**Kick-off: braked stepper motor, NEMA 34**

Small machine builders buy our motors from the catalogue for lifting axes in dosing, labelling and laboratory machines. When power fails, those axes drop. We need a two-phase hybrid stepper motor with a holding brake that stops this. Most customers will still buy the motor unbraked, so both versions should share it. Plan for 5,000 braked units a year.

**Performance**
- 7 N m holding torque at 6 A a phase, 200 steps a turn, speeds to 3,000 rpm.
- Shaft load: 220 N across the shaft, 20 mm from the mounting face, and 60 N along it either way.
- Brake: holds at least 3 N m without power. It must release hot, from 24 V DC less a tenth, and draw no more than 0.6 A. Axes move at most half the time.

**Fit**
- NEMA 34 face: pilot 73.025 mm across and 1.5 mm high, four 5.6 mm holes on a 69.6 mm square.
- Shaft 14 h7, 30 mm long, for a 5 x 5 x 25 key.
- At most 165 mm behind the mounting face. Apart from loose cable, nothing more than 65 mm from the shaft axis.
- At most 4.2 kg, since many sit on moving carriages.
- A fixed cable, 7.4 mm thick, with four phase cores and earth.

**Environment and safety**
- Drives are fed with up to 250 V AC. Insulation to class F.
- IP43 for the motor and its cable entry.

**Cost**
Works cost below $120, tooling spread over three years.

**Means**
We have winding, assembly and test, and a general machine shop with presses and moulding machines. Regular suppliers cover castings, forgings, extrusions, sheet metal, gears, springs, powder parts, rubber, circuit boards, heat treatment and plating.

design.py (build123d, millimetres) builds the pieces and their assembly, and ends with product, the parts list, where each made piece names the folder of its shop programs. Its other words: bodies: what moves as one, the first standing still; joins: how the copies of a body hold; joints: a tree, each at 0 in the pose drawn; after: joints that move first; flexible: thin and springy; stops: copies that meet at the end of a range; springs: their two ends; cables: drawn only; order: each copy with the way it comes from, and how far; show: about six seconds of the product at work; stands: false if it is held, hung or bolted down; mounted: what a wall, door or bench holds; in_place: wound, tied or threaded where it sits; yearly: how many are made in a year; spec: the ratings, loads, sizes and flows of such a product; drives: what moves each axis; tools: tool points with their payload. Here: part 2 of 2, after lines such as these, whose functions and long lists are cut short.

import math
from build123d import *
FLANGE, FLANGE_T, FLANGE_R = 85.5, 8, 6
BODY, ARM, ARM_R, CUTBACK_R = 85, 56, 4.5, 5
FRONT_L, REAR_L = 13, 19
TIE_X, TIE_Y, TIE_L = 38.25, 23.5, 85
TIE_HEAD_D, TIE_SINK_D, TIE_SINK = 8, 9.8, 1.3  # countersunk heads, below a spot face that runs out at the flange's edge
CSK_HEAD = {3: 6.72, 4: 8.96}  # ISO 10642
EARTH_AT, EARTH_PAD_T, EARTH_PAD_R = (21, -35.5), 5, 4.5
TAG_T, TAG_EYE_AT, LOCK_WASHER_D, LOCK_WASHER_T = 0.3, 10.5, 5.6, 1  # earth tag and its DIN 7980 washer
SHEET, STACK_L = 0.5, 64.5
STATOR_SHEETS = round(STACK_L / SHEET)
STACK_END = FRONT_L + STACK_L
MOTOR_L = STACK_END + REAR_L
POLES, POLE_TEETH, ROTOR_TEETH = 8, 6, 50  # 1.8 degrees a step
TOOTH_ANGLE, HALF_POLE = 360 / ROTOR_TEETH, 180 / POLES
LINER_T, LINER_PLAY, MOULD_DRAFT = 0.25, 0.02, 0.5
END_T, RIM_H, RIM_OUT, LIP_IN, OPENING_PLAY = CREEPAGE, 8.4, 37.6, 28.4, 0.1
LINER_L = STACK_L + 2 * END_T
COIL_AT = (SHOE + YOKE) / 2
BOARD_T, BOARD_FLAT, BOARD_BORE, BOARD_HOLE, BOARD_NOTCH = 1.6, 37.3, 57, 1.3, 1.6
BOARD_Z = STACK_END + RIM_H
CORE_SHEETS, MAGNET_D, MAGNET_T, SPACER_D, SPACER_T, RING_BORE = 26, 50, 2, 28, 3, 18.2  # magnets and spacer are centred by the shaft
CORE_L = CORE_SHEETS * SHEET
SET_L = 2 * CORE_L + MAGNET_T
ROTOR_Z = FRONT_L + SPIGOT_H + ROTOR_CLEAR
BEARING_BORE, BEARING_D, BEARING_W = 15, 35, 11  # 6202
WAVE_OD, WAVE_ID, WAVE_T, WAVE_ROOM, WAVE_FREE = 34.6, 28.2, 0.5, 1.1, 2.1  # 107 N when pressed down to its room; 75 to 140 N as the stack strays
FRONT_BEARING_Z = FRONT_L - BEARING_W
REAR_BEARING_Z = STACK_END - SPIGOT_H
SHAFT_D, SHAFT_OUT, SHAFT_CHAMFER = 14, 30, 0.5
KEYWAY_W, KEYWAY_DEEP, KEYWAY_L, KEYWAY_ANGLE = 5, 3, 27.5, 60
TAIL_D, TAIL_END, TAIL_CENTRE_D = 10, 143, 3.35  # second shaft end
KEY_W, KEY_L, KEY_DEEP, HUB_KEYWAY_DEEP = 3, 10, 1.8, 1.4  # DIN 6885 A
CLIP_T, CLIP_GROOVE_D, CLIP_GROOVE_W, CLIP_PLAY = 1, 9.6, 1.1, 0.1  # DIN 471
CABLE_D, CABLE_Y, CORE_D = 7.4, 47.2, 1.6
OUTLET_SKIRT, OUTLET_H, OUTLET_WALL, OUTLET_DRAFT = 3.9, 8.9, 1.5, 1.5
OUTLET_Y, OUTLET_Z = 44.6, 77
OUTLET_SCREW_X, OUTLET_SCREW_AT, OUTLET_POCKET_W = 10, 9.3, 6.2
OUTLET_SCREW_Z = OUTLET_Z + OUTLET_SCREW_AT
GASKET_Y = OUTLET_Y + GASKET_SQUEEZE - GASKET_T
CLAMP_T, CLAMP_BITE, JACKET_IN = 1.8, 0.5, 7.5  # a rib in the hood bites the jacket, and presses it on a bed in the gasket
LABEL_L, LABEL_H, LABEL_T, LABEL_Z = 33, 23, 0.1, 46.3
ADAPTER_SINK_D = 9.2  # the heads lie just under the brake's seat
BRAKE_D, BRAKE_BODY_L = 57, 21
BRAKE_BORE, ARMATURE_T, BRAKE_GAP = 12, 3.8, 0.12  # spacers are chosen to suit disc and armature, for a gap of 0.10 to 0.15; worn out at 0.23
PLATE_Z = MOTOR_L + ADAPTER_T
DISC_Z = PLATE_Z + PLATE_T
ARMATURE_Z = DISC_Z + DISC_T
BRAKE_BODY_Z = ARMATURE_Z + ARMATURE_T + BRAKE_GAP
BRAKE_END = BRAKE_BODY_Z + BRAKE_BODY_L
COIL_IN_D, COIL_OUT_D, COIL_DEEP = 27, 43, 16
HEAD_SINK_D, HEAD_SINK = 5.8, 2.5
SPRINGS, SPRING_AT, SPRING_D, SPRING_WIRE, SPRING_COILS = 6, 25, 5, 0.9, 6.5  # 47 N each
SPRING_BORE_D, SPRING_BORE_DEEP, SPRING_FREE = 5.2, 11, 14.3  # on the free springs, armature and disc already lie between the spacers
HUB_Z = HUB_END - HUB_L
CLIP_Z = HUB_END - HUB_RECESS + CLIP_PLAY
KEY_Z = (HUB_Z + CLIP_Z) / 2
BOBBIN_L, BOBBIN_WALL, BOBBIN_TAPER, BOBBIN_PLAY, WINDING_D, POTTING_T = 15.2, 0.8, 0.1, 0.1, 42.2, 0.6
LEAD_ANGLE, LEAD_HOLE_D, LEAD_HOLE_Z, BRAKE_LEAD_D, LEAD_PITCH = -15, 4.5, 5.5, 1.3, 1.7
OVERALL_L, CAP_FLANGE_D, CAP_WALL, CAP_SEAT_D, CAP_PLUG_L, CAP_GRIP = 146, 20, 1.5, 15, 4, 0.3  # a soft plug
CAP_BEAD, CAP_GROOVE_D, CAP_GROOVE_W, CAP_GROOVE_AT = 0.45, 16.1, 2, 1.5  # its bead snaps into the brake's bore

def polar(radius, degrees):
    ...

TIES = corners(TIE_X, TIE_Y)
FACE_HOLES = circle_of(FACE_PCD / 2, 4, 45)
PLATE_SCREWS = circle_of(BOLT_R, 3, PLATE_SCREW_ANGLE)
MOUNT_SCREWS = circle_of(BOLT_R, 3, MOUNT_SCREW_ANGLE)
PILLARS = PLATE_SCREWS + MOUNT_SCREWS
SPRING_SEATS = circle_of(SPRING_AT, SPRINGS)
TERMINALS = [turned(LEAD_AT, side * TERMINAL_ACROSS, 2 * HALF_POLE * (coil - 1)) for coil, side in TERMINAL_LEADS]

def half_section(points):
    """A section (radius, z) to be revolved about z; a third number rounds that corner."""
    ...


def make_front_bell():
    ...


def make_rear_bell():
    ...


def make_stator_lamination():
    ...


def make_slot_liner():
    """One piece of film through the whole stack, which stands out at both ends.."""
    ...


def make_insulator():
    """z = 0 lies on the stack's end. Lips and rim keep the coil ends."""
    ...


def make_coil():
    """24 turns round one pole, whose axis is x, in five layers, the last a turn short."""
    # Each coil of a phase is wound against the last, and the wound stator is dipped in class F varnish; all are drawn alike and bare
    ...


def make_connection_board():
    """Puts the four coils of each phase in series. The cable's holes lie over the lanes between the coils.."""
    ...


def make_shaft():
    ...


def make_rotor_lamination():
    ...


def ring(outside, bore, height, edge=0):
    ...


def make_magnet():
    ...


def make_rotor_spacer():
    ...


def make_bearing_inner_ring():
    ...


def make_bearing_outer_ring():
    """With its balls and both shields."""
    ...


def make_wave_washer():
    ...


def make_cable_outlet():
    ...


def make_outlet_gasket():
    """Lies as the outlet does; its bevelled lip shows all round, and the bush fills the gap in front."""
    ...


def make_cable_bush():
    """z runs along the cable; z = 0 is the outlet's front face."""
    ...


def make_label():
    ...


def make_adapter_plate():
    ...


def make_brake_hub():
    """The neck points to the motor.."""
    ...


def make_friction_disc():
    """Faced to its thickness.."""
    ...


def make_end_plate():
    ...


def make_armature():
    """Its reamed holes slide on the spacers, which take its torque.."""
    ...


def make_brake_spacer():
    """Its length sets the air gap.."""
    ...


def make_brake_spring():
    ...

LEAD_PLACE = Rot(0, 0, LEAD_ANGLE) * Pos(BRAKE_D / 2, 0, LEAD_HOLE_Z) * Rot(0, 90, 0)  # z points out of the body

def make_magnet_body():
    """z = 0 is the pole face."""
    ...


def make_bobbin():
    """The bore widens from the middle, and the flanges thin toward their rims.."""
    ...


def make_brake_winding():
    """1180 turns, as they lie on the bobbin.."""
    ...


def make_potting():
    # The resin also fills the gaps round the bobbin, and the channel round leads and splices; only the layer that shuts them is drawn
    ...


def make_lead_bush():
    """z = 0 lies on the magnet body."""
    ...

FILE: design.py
def make_shaft_cap():
    """Covers the second shaft end and shuts the brake's bore."""
    plug, high, w = (CAP_SEAT_D + CAP_GRIP) / 2, OVERALL_L - BRAKE_END, CAP_WALL
    bead, catch = CAP_SEAT_D / 2 + CAP_BEAD, -CAP_GROOVE_AT
    with BuildPart() as cap:
        with BuildSketch(Plane.XZ) as section:
            Polygon((plug - w, -CAP_PLUG_L), (plug - 0.5, -CAP_PLUG_L), (bead, catch - 0.7), (bead, catch - 0.1), (plug, catch), (plug, 0),
                    (CAP_FLANGE_D / 2, 0), (CAP_FLANGE_D / 2, w), (plug - 0.1, w), (plug - 0.3, high), (0, high), (0, high - w), (plug - w - 0.3, high - w), align=None)
            fillet([v for v in section.vertices() if v.X > 1 and v.Y > high - 0.1], 2.2)
            fillet([v for v in section.vertices() if 1 < v.X < plug - w and abs(v.Y - high + w) < 0.01], 0.7)
        revolve()
    return cap.part


# ---------------------------------------------------------------- standard parts

def shank(d, length):
    return [(d / 2, 0.12 * d - length), (0.38 * d, -length), (0, -length)]


def cross_recess(top, wide, deep):
    with BuildPart() as recess:
        for plane in (Plane.XZ, Plane.YZ):
            with BuildSketch(plane):
                Polygon((-wide / 2, top + 0.01), (-wide / 7, top - deep), (wide / 7, top - deep), (wide / 2, top + 0.01), align=None)
            extrude(amount=wide / 9, both=True)
    return recess.part


def make_tie_screw():
    """JIS B 1111 M4, countersunk."""
    with BuildPart() as screw:
        revolve(half_section([(0, 0), (TIE_HEAD_D / 2, 0), (4 / 2, (4 - TIE_HEAD_D) / 2), *shank(4, TIE_L)]))
        add(cross_recess(0, 4.4, 2.2), mode=Mode.SUBTRACT)
    return screw.part


def pan_screw(length):
    """ISO 7045 M3."""
    d, head, high = 3, 5.6, 2.4
    with BuildPart() as screw:
        with BuildSketch(Plane.XZ):
            with BuildLine():
                Polyline((head / 2, 0.45 * high), (head / 2, 0), (d / 2, 0), *shank(d, length), (0, high), (0.28 * head, high))
                RadiusArc((0.28 * head, high), (head / 2, 0.45 * high), 0.3 * head)
            make_face()
        revolve()
        add(cross_recess(high, 3, 1.7), mode=Mode.SUBTRACT)
    return screw.part


def countersunk_screw(d, length):
    """ISO 10642, hexagon socket."""
    head, key = CSK_HEAD[d], {3: 2, 4: 2.5}[d]
    with BuildPart() as screw:
        revolve(half_section([(0, 0), (head / 2, 0), (d / 2, (d - head) / 2), *shank(d, length)]))
        with BuildSketch():
            RegularPolygon(key / 2, 6, major_radius=False)
        extrude(amount=-0.4 * d, mode=Mode.SUBTRACT)
    return screw.part


def make_hub_key():
    with BuildPart() as key:
        with BuildSketch():
            SlotOverall(KEY_L, KEY_W)
        extrude(amount=KEY_W)
        chamfer(key.edges().filter_by(Axis.Z, reverse=True), 0.2)
    return key.part


def make_circlip():
    inner, lug, wide, gap, hole = CLIP_GROOVE_D / 2, 3.3, 3, 2.4, 1.5
    across = (gap + wide) / 2
    with BuildPart() as clip:
        with BuildSketch() as flat:
            with Locations((0, 0.36)):
                Circle(inner + 1.44)
            with Locations((-across, -0.6 * inner), (across, -0.6 * inner)):
                Rectangle(wide, inner + lug, align=(Align.CENTER, Align.MAX))
            Circle(inner + lug, mode=Mode.INTERSECT)
            Circle(inner, mode=Mode.SUBTRACT)
            Rectangle(gap, inner + 2 * lug, align=(Align.CENTER, Align.MAX), mode=Mode.SUBTRACT)
            fillet(flat.vertices(), 0.27)
            down = math.sqrt((inner + lug - hole) ** 2 - across**2)
            with Locations((-across, -down), (across, -down)):
                Circle(hole / 2, mode=Mode.SUBTRACT)
        extrude(amount=CLIP_T)
    return clip.part


def make_lock_washer():
    """DIN 7980 M3, pressed flat."""
    with BuildPart() as washer:
        add(ring(LOCK_WASHER_D, LOCK_WASHER_D - 2 * LOCK_WASHER_T, LOCK_WASHER_T))
        with Locations(Location((LOCK_WASHER_D / 2, 0, LOCK_WASHER_T / 2), (30, 0, 0))):
            Box(LOCK_WASHER_D / 2, 0.22, 4 * LOCK_WASHER_T, mode=Mode.SUBTRACT)
    return washer.part


def make_earth_tag():
    with BuildPart() as tag:
        with BuildSketch():
            Circle(5.5 / 2)
            with Locations((TAG_EYE_AT / 2, 0)):
                SlotCenterToCenter(TAG_EYE_AT, 3)
            Circle(3.2 / 2, mode=Mode.SUBTRACT)
            with Locations((TAG_EYE_AT, 0)):
                Circle(1.4 / 2, mode=Mode.SUBTRACT)
        extrude(amount=TAG_T)
    return tag.part


# ---------------------------------------------------------------- where things lie

AXIS_HEIGHT = FLANGE / 2
MOTOR = Plane((0, 0, AXIS_HEIGHT), x_dir=(-1, 0, 0), z_dir=(0, 1, 0)).location  # lying on its side, the shaft toward -y
ROTOR = MOTOR * Rot(0, 0, KEYWAY_ANGLE)
FLIP = Rot(180, 0, 0)
EARTH_Z = MOTOR_L - EARTH_PAD_T
BOBBIN_Z = BRAKE_BODY_Z + COIL_DEEP - BOBBIN_L

# The four cores, front to back: the face that lies on the magnet, and the way the sheets are stacked from there.
# Both magnets point the same way, so the cores are north, south, north, south; the north ones are turned over, and the spacer parts the two sets.
MAGNET_Z = [ROTOR_Z + CORE_L + k * (SET_L + SPACER_T) for k in range(2)]
CORES = [core for z in MAGNET_Z for core in ((z, -1), (z + MAGNET_T, 1))]


def along(z, x=0, y=0):
    return MOTOR * Pos(x, y, z)


def on_top(y, z=OUTLET_Z, x=0):
    """On the motor's top face: z up, y toward the brake."""
    return MOTOR * Plane((x, y, z), x_dir=(-1, 0, 0), z_dir=(0, 1, 0)).location


def rotor_sheet_places():
    return [ROTOR * Pos(0, 0, face + way * k * SHEET) * (FLIP if way < 0 else Location()) for face, way in CORES for k in range(CORE_SHEETS)]


if __name__ == "__main__":
    stator_sheet, rotor_sheet, insulator, coil, magnet = make_stator_lamination(), make_rotor_lamination(), make_insulator(), make_coil(), make_magnet()
    inner_ring, outer_ring, spacer, spring = make_bearing_inner_ring(), make_bearing_outer_ring(), make_brake_spacer(), make_brake_spring()
    tie_screw, outlet_screw, brake_screw = make_tie_screw(), pan_screw(8), pan_screw(35)
    adapter_screw, plate_screw, liner = countersunk_screw(4, 10), countersunk_screw(3, 20), make_slot_liner()
    assembly = Compound(children=[
        MOTOR * make_front_bell(),  # Front bell-1
        along(STACK_END) * make_rear_bell(),  # Rear bell-1
        *[along(FRONT_L + k * SHEET) * stator_sheet for k in range(STATOR_SHEETS)],  # Stator lamination
        *[along(FRONT_L - END_T) * Rot(0, 0, HALF_POLE * (2 * k + 1)) * liner for k in range(POLES)],  # Slot liner
        along(FRONT_L) * FLIP * insulator,  # Insulator-1
        along(STACK_END) * insulator,  # Insulator-2
        *[MOTOR * Rot(0, 0, 2 * HALF_POLE * k) * Pos(COIL_AT, 0, FRONT_L + STACK_L / 2) * coil for k in range(POLES)],  # Coil
        along(BOARD_Z) * make_connection_board(),  # Connection board-1
        *[along(TIE_SINK, x, y) * FLIP * tie_screw for x, y in TIES],  # Tie screw
        ROTOR * make_shaft(),  # Shaft-1
        *[place * rotor_sheet for place in rotor_sheet_places()],  # Rotor lamination
        *[along(z) * magnet for z in MAGNET_Z],  # Magnet
        along(ROTOR_Z + SET_L) * make_rotor_spacer(),  # Rotor spacer-1
        *[along(z) * inner_ring for z in (FRONT_BEARING_Z, REAR_BEARING_Z)],  # Bearing inner ring
        *[along(z) * outer_ring for z in (FRONT_BEARING_Z, REAR_BEARING_Z)],  # Bearing outer ring
        along(REAR_BEARING_Z + BEARING_W) * make_wave_washer(),  # Wave washer-1
        along(EARTH_Z - TAG_T, *EARTH_AT) * Rot(0, 0, 180) * make_earth_tag(),  # Earth tag-1
        along(EARTH_Z - TAG_T, *EARTH_AT) * FLIP * make_lock_washer(),  # Lock washer-1
        along(EARTH_Z - TAG_T - LOCK_WASHER_T, *EARTH_AT) * FLIP * pan_screw(6),  # Earth screw-1
        on_top(GASKET_Y) * make_outlet_gasket(),  # Outlet gasket-1
        along(OUTLET_Z, 0, CABLE_Y) * make_cable_bush(),  # Cable bush-1
        on_top(OUTLET_Y) * make_cable_outlet(),  # Cable outlet-1
        *[on_top(OUTLET_Y + OUTLET_WALL, OUTLET_SCREW_Z, side * OUTLET_SCREW_X) * outlet_screw for side in (-1, 1)],  # Outlet screw
        along(LABEL_Z, -BODY / 2) * make_label(),  # Label-1
        along(MOTOR_L) * make_adapter_plate(),  # Adapter plate-1
        *[along(PLATE_Z - (ADAPTER_SINK_D - CSK_HEAD[4]) / 2, x, y) * adapter_screw for x, y in FACE_HOLES],  # Adapter screw
        ROTOR * Pos(TAIL_D / 2 - KEY_DEEP, 0, KEY_Z) * Rot(0, 90, 0) * make_hub_key(),  # Hub key-1
        ROTOR * Pos(0, 0, HUB_Z) * make_brake_hub(),  # Brake hub-1
        ROTOR * Pos(0, 0, CLIP_Z) * make_circlip(),  # Circlip-1
        along(PLATE_Z) * make_end_plate(),  # End plate-1
        ROTOR * Pos(0, 0, DISC_Z) * make_friction_disc(),  # Friction disc-1
        along(ARMATURE_Z) * make_armature(),  # Armature-1
        *[along(DISC_Z, x, y) * spacer for x, y in PILLARS],  # Brake spacer
        *[along(PLATE_Z + 0.1, x, y) * FLIP * plate_screw for x, y in PLATE_SCREWS],  # Plate screw
        *[along(BRAKE_BODY_Z - BRAKE_GAP, x, y) * spring for x, y in SPRING_SEATS],  # Brake spring
        along(BRAKE_BODY_Z) * make_magnet_body(),  # Magnet body-1
        along(BOBBIN_Z) * Rot(0, 0, LEAD_ANGLE) * make_bobbin(),  # Bobbin-1
        along(BOBBIN_Z) * make_brake_winding(),  # Brake winding-1
        along(BOBBIN_Z - POTTING_T) * make_potting(),  # Potting-1
        along(BRAKE_BODY_Z) * LEAD_PLACE * make_lead_bush(),  # Lead bush-1
        *[along(BRAKE_END - HEAD_SINK, x, y) * brake_screw for x, y in MOUNT_SCREWS],  # Brake screw
        along(BRAKE_END) * make_shaft_cap(),  # Shaft cap-1
    ])


# ---------------------------------------------------------------- the product

def point(x, y, z):
    """From the motor's coordinates to the room's."""
    return [-x, z, AXIS_HEIGHT + y]


def way_point(x, y, z, heading):
    return ["frame", point(x, y, z), [-heading[0], heading[2], heading[1]]]


def copies(name, count, first=1):
    return [f"{name}-{k}" for k in range(first, first + count)]


def put(names, way, travel):
    return {"put": [names] if isinstance(names, str) else names, "from": way, "travel": travel}


def stacking(sheets, way):
    return [{"put": [sheets[0]]}] + [put(sheet, way, 3) for sheet in sheets[1:]]


FRONT, BACK, ABOVE = [0, -1, 0], [0, 1, 0], [0, 0, 1]
STATOR_STACK = copies("Stator lamination", STATOR_SHEETS)
CORE_STACKS = [copies("Rotor lamination", CORE_SHEETS, 1 + k * CORE_SHEETS) for k in range(4)]
ROTOR_STACK = sum(CORE_STACKS, [])
COILS, LINERS, SPACERS = copies("Coil", POLES), copies("Slot liner", POLES), copies("Brake spacer", len(PILLARS))
KEY_SIDE, LEAD_SIDE = [[-x, 0, y] for x, y in (polar(1, KEYWAY_ANGLE), polar(1, LEAD_ANGLE))]

JACKET_END = OUTLET_Z + JACKET_IN
BOARD_BACK = BOARD_Z + BOARD_T
CORE_BEND = 3 * CORE_D
CORE_Z = BOARD_BACK + CORE_BEND  # where the cores run, between board and bell


def round_the_bell(radius, degrees, way, z=CORE_Z):
    return way_point(*polar(radius, degrees), z, (*polar(way, degrees + 90), 0))


def core(lane, colour, *run):
    """From the jacket's end down through the window, where the five cores lie side by side, and on along its run."""
    x, y = polar(CABLE_D / 2 - CORE_D, 90 - 72 * lane)
    return {"d": CORE_D, "finish": f"{colour} plastic", "through": [
        way_point(x, CABLE_Y + y, JACKET_END, (0, 0, 1)), way_point(lane * CORE_D, BODY / 2 - 2, JACKET_END + CORE_BEND + 1, (0, -1, 0.1)), *run]}


def soldered(k):
    return way_point(*TERMINALS[k], BOARD_BACK, (0, 0, -1))


def brake_lead(side, colour):
    """From the winding out through the bush, and down to the floor behind the motor."""
    out, z = (*polar(1, LEAD_ANGLE), 0), BRAKE_BODY_Z + LEAD_HOLE_Z + side * LEAD_PITCH / 2
    floor = BRAKE_LEAD_D / 2 - AXIS_HEIGHT
    return {"d": BRAKE_LEAD_D, "finish": f"{colour} plastic", "through": [
        way_point(*polar(WINDING_D / 2, LEAD_ANGLE), z, out), way_point(*polar(BRAKE_D / 2 + 3, LEAD_ANGLE), z, out),
        way_point(44, -26, z, (0.2, -1, 0)), way_point(62, floor, z + 2, (1, 0, 0.1)), way_point(110, floor, z + 12, (1, 0, 0.3))]}


BEARING = "ball bearing 6202-2Z/C3, 15 x 35 x 11"

product = {
    "name": "Hybrid stepper motor NEMA 34, 7 N m, with holding brake",
    "yearly": 5000,
    "pieces": {
        "Front bell": {"folder": "front_bell", "material": "aluminium A380", "finish": "bright aluminium"},
        "Rear bell": {"folder": "rear_bell", "material": "aluminium A380", "finish": "aluminium"},
        "Stator lamination": {"folder": "stator_lamination", "material": "electrical steel M400-50A", "finish": "black paint"},  # only the outside of the stack is black
        "Slot liner": {"bought": f"slot insulation film on the reel, polyester faced with aramid paper (NMN), class F, {LINER_T} x {LINER_L}", "material": "PET", "finish": "white plastic", "grams": 0.9},
        "Insulator": {"folder": "insulator", "material": "PPS-GF40", "finish": "#e8e0cc plastic"},  # class F
        "Coil": {"bought": "enamelled copper wire 1.0, class F, 24 turns, 0.09 ohm, 6 A", "material": "copper", "finish": "copper", "grams": 30},
        "Connection board": {"folder": "connection_board", "material": "FR4", "finish": "green plastic"},
        "Tie screw": {"bought": f"countersunk screw JIS B 1111 M4 x {TIE_L}, cross recess", "material": "bolt steel 23MnB4", "finish": "zinc steel", "grams": 7,
                      "threads": [{"male": True, "d": 4, "pitch": 0.7, "from": [0, 0, 25 - TIE_L], "to": [0, 0, -TIE_L]}]},
        "Shaft": {"folder": "shaft", "material": "stainless steel 303", "finish": "stainless steel"},
        "Rotor lamination": {"folder": "rotor_lamination", "material": "electrical steel M400-50A", "finish": "steel"},
        "Magnet": {"bought": f"ring magnet {MAGNET_D} x {RING_BORE} x {MAGNET_T}, oriented along its axis, unmagnetised, neodymium N38UH, 180 C", "material": "neodymium magnet", "finish": "nickel", "grams": 25.5},
        "Rotor spacer": {"folder": "rotor_spacer", "material": "aluminium 5052-H32", "finish": "aluminium"},
        "Bearing inner ring": {"bought": BEARING, "material": "bearing steel 100Cr6", "finish": "bright steel", "grams": 13},
        "Bearing outer ring": {"bought": BEARING, "material": "bearing steel 100Cr6", "finish": "bright steel", "grams": 32},
        "Wave washer": {"bought": f"wave spring washer for bearing 6202, {WAVE_OD} x {WAVE_ID} x {WAVE_T}, three waves, preset, free height {WAVE_FREE}, 107 N at {WAVE_ROOM}", "material": "spring steel", "finish": "bright steel", "grams": 1.24, "flexible": True},
        "Earth tag": {"bought": "solder tag M3, straight", "material": "brass, tinned", "finish": "tinned", "grams": 0.105},
        "Lock washer": {"bought": "spring lock washer M3, DIN 7980, square section, 3.1 x 5.6 x 1", "material": "zinc steel", "finish": "zinc steel", "grams": 0.102},
        "Earth screw": {"bought": "ISO7045 M3x6", "finish": "zinc steel"},
        "Outlet gasket": {"folder": "outlet_gasket", "material": "rubber NBR", "finish": "black rubber"},
        "Cable bush": {"folder": "cable_bush", "material": "rubber NBR", "finish": "black rubber"},
        "Cable outlet": {"folder": "cable_outlet", "material": "PBT-GF30 V0", "finish": "black plastic"},
        "Outlet screw": {"bought": "ISO7045 M3x8", "finish": "zinc steel"},
        "Label": {"bought": "self-adhesive polyester rating label 33 x 23", "material": "PET", "finish": "white plastic", "grams": 0.1},
        "Adapter plate": {"folder": "adapter_plate", "material": "aluminium 6061-T6", "finish": "bright aluminium"},
        "Adapter screw": {"bought": "ISO10642 M4x10", "finish": "zinc steel"},
        "Hub key": {"bought": "parallel key DIN6885 A 3 x 3 x 10, steel C45", "material": "steel C45", "finish": "bright steel", "grams": 0.66},
        "Brake hub": {"folder": "brake_hub", "material": "sintered steel", "finish": "blackened steel"},
        "Circlip": {"bought": "shaft circlip DIN 471 10 x 1, groove 9.6 x 1.1", "material": "spring steel", "finish": "blackened spring steel", "grams": 0.427},
        "End plate": {"folder": "end_plate", "material": "steel DC01", "finish": "zinc steel"},
        "Friction disc": {"folder": "friction_disc", "material": "bakelite", "finish": "green plastic"},  # holding-brake lining: a phenolic friction compound with a static friction of 0.35 or more on zinc
        "Armature": {"folder": "armature", "material": "steel DC01", "finish": "zinc steel"},
        "Brake spacer": {"folder": "brake_spacer", "material": "brass C360", "finish": "brass"},
        "Plate screw": {"bought": "ISO10642 M3x20", "finish": "zinc steel"},
        "Brake spring": {"folder": "brake_spring", "material": "spring steel", "finish": "spring steel"},
        "Magnet body": {"folder": "magnet_body", "material": "free-cutting steel 11SMnPb30", "finish": "zinc steel"},
        "Bobbin": {"folder": "bobbin", "material": "PPS-GF40", "finish": "black plastic"},
        "Brake winding": {"bought": "enamelled copper wire 0.236, class F, 1180 turns, 52 ohm, 24 V 11 W", "material": "copper", "finish": "copper", "grams": 52},
        "Potting": {"bought": "epoxy potting resin, class F", "material": "epoxy resin", "finish": "black plastic", "grams": 1.2},
        "Lead bush": {"bought": "silicone lead bush for a 4.5 mm hole and two leads", "material": "silicone", "finish": "black rubber", "grams": 0.1},
        "Brake screw": {"bought": "ISO7045 M3x35", "finish": "zinc steel"},
        "Shaft cap": {"folder": "shaft_cap", "material": "silicone", "finish": "black rubber"},  # bears the heat of the magnet body
    },
    "bodies": {
        "frame": ["Front bell-1"],
        "rotor": ["Shaft-1", *ROTOR_STACK, *copies("Magnet", 2), "Rotor spacer-1", *copies("Bearing inner ring", 2), "Hub key-1", "Brake hub-1", "Circlip-1"],
        "armature": ["Armature-1"],
        "disc": ["Friction disc-1"],
    },
    "joins": [
        *[[a, b, "press"] for stack in (STATOR_STACK, *CORE_STACKS) for a, b in zip(stack, stack[1:])],
        *[[sheet, "Shaft-1", "press"] for sheet in ROTOR_STACK],  # on the knurl, wetted with retaining compound; the tab takes the torque
        *[[f"Magnet-{k // 2 + 1}", stack[0], "glue"] for k, stack in enumerate(CORE_STACKS)],
        *[[bearing, "Shaft-1", "press"] for bearing in copies("Bearing inner ring", 2)],
        *[[coil, end, "tie"] for coil in COILS for end in copies("Insulator", 2)],
        *[[coil, "Connection board-1", "solder"] for coil in COILS],
        ["Circlip-1", "Shaft-1", "snap"],
        ["Label-1", STATOR_STACK[STATOR_SHEETS // 2], "glue"],
        *[[spacer, "Magnet body-1", "press"] for spacer in SPACERS],
        ["Brake winding-1", "Bobbin-1", "tie"],
        ["Potting-1", "Bobbin-1", "glue"],
        ["Potting-1", "Magnet body-1", "glue"],
        ["Lead bush-1", "Magnet body-1", "press"],
        ["Shaft cap-1", "Magnet body-1", "snap"],
    ],
    # Pushed back with more than its preload, the rotor gives 0.6 until the wave washer is flat, and nothing rubs; that float is no joint here
    "joints": [
        {"name": "brake", "type": "slide", "on": "frame", "moves": "armature", "at": point(0, 0, ARMATURE_Z), "axis": BACK, "range": [0, BRAKE_GAP]},
        {"name": "shaft", "type": "hinge", "on": "frame", "moves": "rotor", "at": point(0, 0, 0), "axis": BACK, "after": {"brake": BRAKE_GAP}},
        {"name": "disc float", "type": "slide", "on": "rotor", "moves": "disc", "at": point(0, 0, DISC_Z), "axis": BACK, "range": [0, BRAKE_GAP], "after": {"brake": BRAKE_GAP}},
    ],
    "stops": [
        {"joint": "brake", "at": 0, "between": ["Armature-1", "Friction disc-1"]},
        {"joint": "brake", "at": BRAKE_GAP, "between": ["Armature-1", "Magnet body-1"]},
        {"joint": "disc float", "at": 0, "between": ["Friction disc-1", "End plate-1"]},
        {"joint": "disc float", "at": BRAKE_GAP, "between": ["Friction disc-1", "Armature-1"]},
    ],
    "springs": [{"copy": f"Brake spring-{k + 1}", "from": ["armature", point(x, y, BRAKE_BODY_Z - BRAKE_GAP)], "to": ["frame", point(x, y, BRAKE_BODY_Z + SPRING_BORE_DEEP)]}
                for k, (x, y) in enumerate(SPRING_SEATS)],
    # The brake is no axis. Its springs close it with 284 N, for 4.0 N m (3.4 at a friction of 0.3); the catalogue limits a load that hangs on the shaft to 1.5 N m.
    # At 120 C and 24 V less a tenth, its winding pulls the armature off with 420 N at a gap of 0.15, 335 N at 0.20 and 285 N at the wear limit, where the springs are down to 274 N.
    # 7 N m is the holding torque, which falls off long before the top speed of 3000 rpm
    "drives": [{"joint": "shaft", "by": ["Coil-1", "Magnet-1"], "rated": 7, "peak": 7, "speed": 18000, "brake": True}],
    "tools": [{"on": "Shaft-1", "at": point(0, 0, -20), "payload_kg": 22}],  # it carries no weight: this is its rated 220 N across the shaft, 20 from the flange

    # Rails, all from the machine's cabinet, which also holds the fuses, the stop button and its contactor:
    #   phase A, orange and blue: chopper drive fed with 48 V DC to 250 V AC, 6 A; motor cable, board, coils 3, 1, 7 and 5 in series
    #   phase B, red and yellow: the same drive, 6 A; motor cable, board, coils 2, 8, 6 and 4 in series
    #   protective earth, green: motor cable, tag on the rear bell; its core has the most slack, so that it is the last to go taut
    #   brake, red and black: 24 V DC, 0.46 A, from the drive's brake output with a varistor across it; two leads, spliced to the winding and potted in the magnet body's channel
    # The stop circuit cuts the drive and the 24 V, and the springs close the brake. There are no sensors.
    # Cable and leads run on to the cabinet; only their first stretch is drawn
    "cables": [
        {"d": CABLE_D, "finish": "black rubber", "through": [
            way_point(0, CABLE_Y, JACKET_END, (0, 0, -1)), way_point(0, CABLE_Y, OUTLET_Z - 4, (0, 0, -1)),
            way_point(11, 47.4, 55, (0.65, -0.03, -0.76)), way_point(30, 44.2, 34, (0.8, -0.3, -0.5)),
            way_point(53, 21, 29, (0.3, -1, 0.15)), way_point(57, -12, 40, (0.25, -1, 0.4)),
            way_point(80, CABLE_D / 2 - AXIS_HEIGHT, 66, (0.7, 0, 0.7)), way_point(115, CABLE_D / 2 - AXIS_HEIGHT, 100, (0.7, 0, 0.7))]},
        core(0, "orange", way_point(-5, 33, CORE_Z, (-1, -0.3, 0)), soldered(0)),
        core(-2, "blue", round_the_bell(36, 112, 1, CORE_Z + 0.2), round_the_bell(36.5, 135, 1), round_the_bell(36, 153, 1), soldered(1)),
        core(2, "red", round_the_bell(36, 72, -1), soldered(2)),
        core(-1, "yellow", round_the_bell(34, 107, 1), soldered(3)),
        core(1, "green", round_the_bell(32, 72, -1), round_the_bell(36, 35, -1), round_the_bell(37, -15, -1), round_the_bell(32, -55, -1),
             way_point(EARTH_AT[0] - TAG_EYE_AT, EARTH_AT[1], EARTH_Z + CORE_D / 2, (-1, -1, 0))),
        brake_lead(-1, "red"),
        brake_lead(1, "black"),
    ],
    "order": [
        *stacking(STATOR_STACK, BACK),  # the die stacks stator and cores as it blanks them
        put(LINERS, BACK, 75),  # the inserting machine cuts and creases each as it pushes it in
        put("Insulator-1", FRONT, 15),
        put("Insulator-2", BACK, 15),
        {"put": COILS, "in_place": "wound"},
        # The cable's cores are soldered into the loose board, clipped and inspected, and its free end is led out through the window.
        # The earth core reaches the bell while that stands beside the stator. The cable is no step here
        put("Connection board-1", BACK, 10),
        {"group": "rear end", "steps": [
            {"put": ["Rear bell-1"]}, put("Earth tag-1", FRONT, 20), put("Lock washer-1", FRONT, 20), put("Earth screw-1", FRONT, 25), put("Wave washer-1", FRONT, 20)]},
        put("@rear end", BACK, 20),
        {"group": "rotor", "steps": [
            {"put": ["Shaft-1"]},
            *[step for k, follower in enumerate(("Magnet-1", "Rotor spacer-1", "Magnet-2", None)) for step in (
                {"group": f"core {k + 1}", "steps": stacking(CORE_STACKS[k], BACK if CORES[k][1] > 0 else FRONT)},
                put(f"@core {k + 1}", BACK, 135), *([put(follower, BACK, 120)] if follower else []))],
            put(["Bearing inner ring-1", "Bearing outer ring-1"], FRONT, 50),
            put(["Bearing inner ring-2", "Bearing outer ring-2"], BACK, 75),
            put("Hub key-1", KEY_SIDE, 10)]},
        put("@rotor", FRONT, 150),
        put("Front bell-1", FRONT, 50),
        put(copies("Tie screw", 4), FRONT, 90),  # one pulse of a coil round the closed motor now magnetises both magnets
        put("Outlet gasket-1", ABOVE, 10),
        put("Cable bush-1", ABOVE, 15),
        put("Cable outlet-1", ABOVE, 15),
        put(copies("Outlet screw", 2), ABOVE, 20),
        put("Adapter plate-1", BACK, 55),
        put(copies("Adapter screw", 4), BACK, 20),
        put("Brake hub-1", BACK, 55),
        put("Circlip-1", BACK, 45),
        {"group": "brake", "steps": [
            {"put": ["Magnet body-1"]},
            put(SPACERS, FRONT, 12),
            {"group": "brake coil", "steps": [{"put": ["Bobbin-1"]}, {"put": ["Brake winding-1"], "in_place": "wound"}]},
            put("@brake coil", FRONT, 20),  # its leads go ahead of it, down the channel and out through the hole
            put("Lead bush-1", LEAD_SIDE, 10),
            {"put": ["Potting-1"], "in_place": "poured"},
            put(copies("Brake spring", SPRINGS), FRONT, 20),
            put("Armature-1", FRONT, 12),
            put("Friction disc-1", FRONT, 10),
            put("End plate-1", FRONT, 10),
            put(copies("Plate screw", 3), FRONT, 25)]},
        put("@brake", BACK, 45),  # with 24 V on, so that the disc is free and the chamfers centre and turn it
        put(copies("Brake screw", 3), BACK, 40),
        put("Shaft cap-1", BACK, 20),
        put("Label-1", [1, 0, 0], 5),
    ],
    "show": [
        {"move": {"brake": BRAKE_GAP}, "seconds": 0.3},
        {"move": {"disc float": BRAKE_GAP / 2}, "seconds": 0.1},
        {"move": {"shaft": 90}, "seconds": 0.7},
        {"move": {"shaft": 180}, "seconds": 0.7},
        {"move": {"shaft": 900}, "seconds": 2, "steady": True},
        {"move": {"shaft": 0}, "seconds": 2},
        {"move": {"disc float": 0}, "seconds": 0.1},
        {"move": {"brake": 0}, "seconds": 0.3},
    ],
    "stands": False,
    "mounted": ["Front bell-1"],
    "spec": {
        "size": [FLANGE, OVERALL_L + SHAFT_OUT, None],
        "grams": 3660,
        "mates": [["Front bell-1", "NEMA 34"]],
        "ip": 43,  # of the motor and its outlet; the brake is open at its rim
        "volts": 250,
        "loads": [{"on": "Shaft-1", "newtons": 220, "way": [0, 0, -1], "at": point(0, 0, -20)},
                  {"on": "Shaft-1", "newtons": 60, "way": BACK, "at": point(0, 0, -SHAFT_OUT)},
                  {"joint": "shaft", "newton_metres": 7}],
    },
}
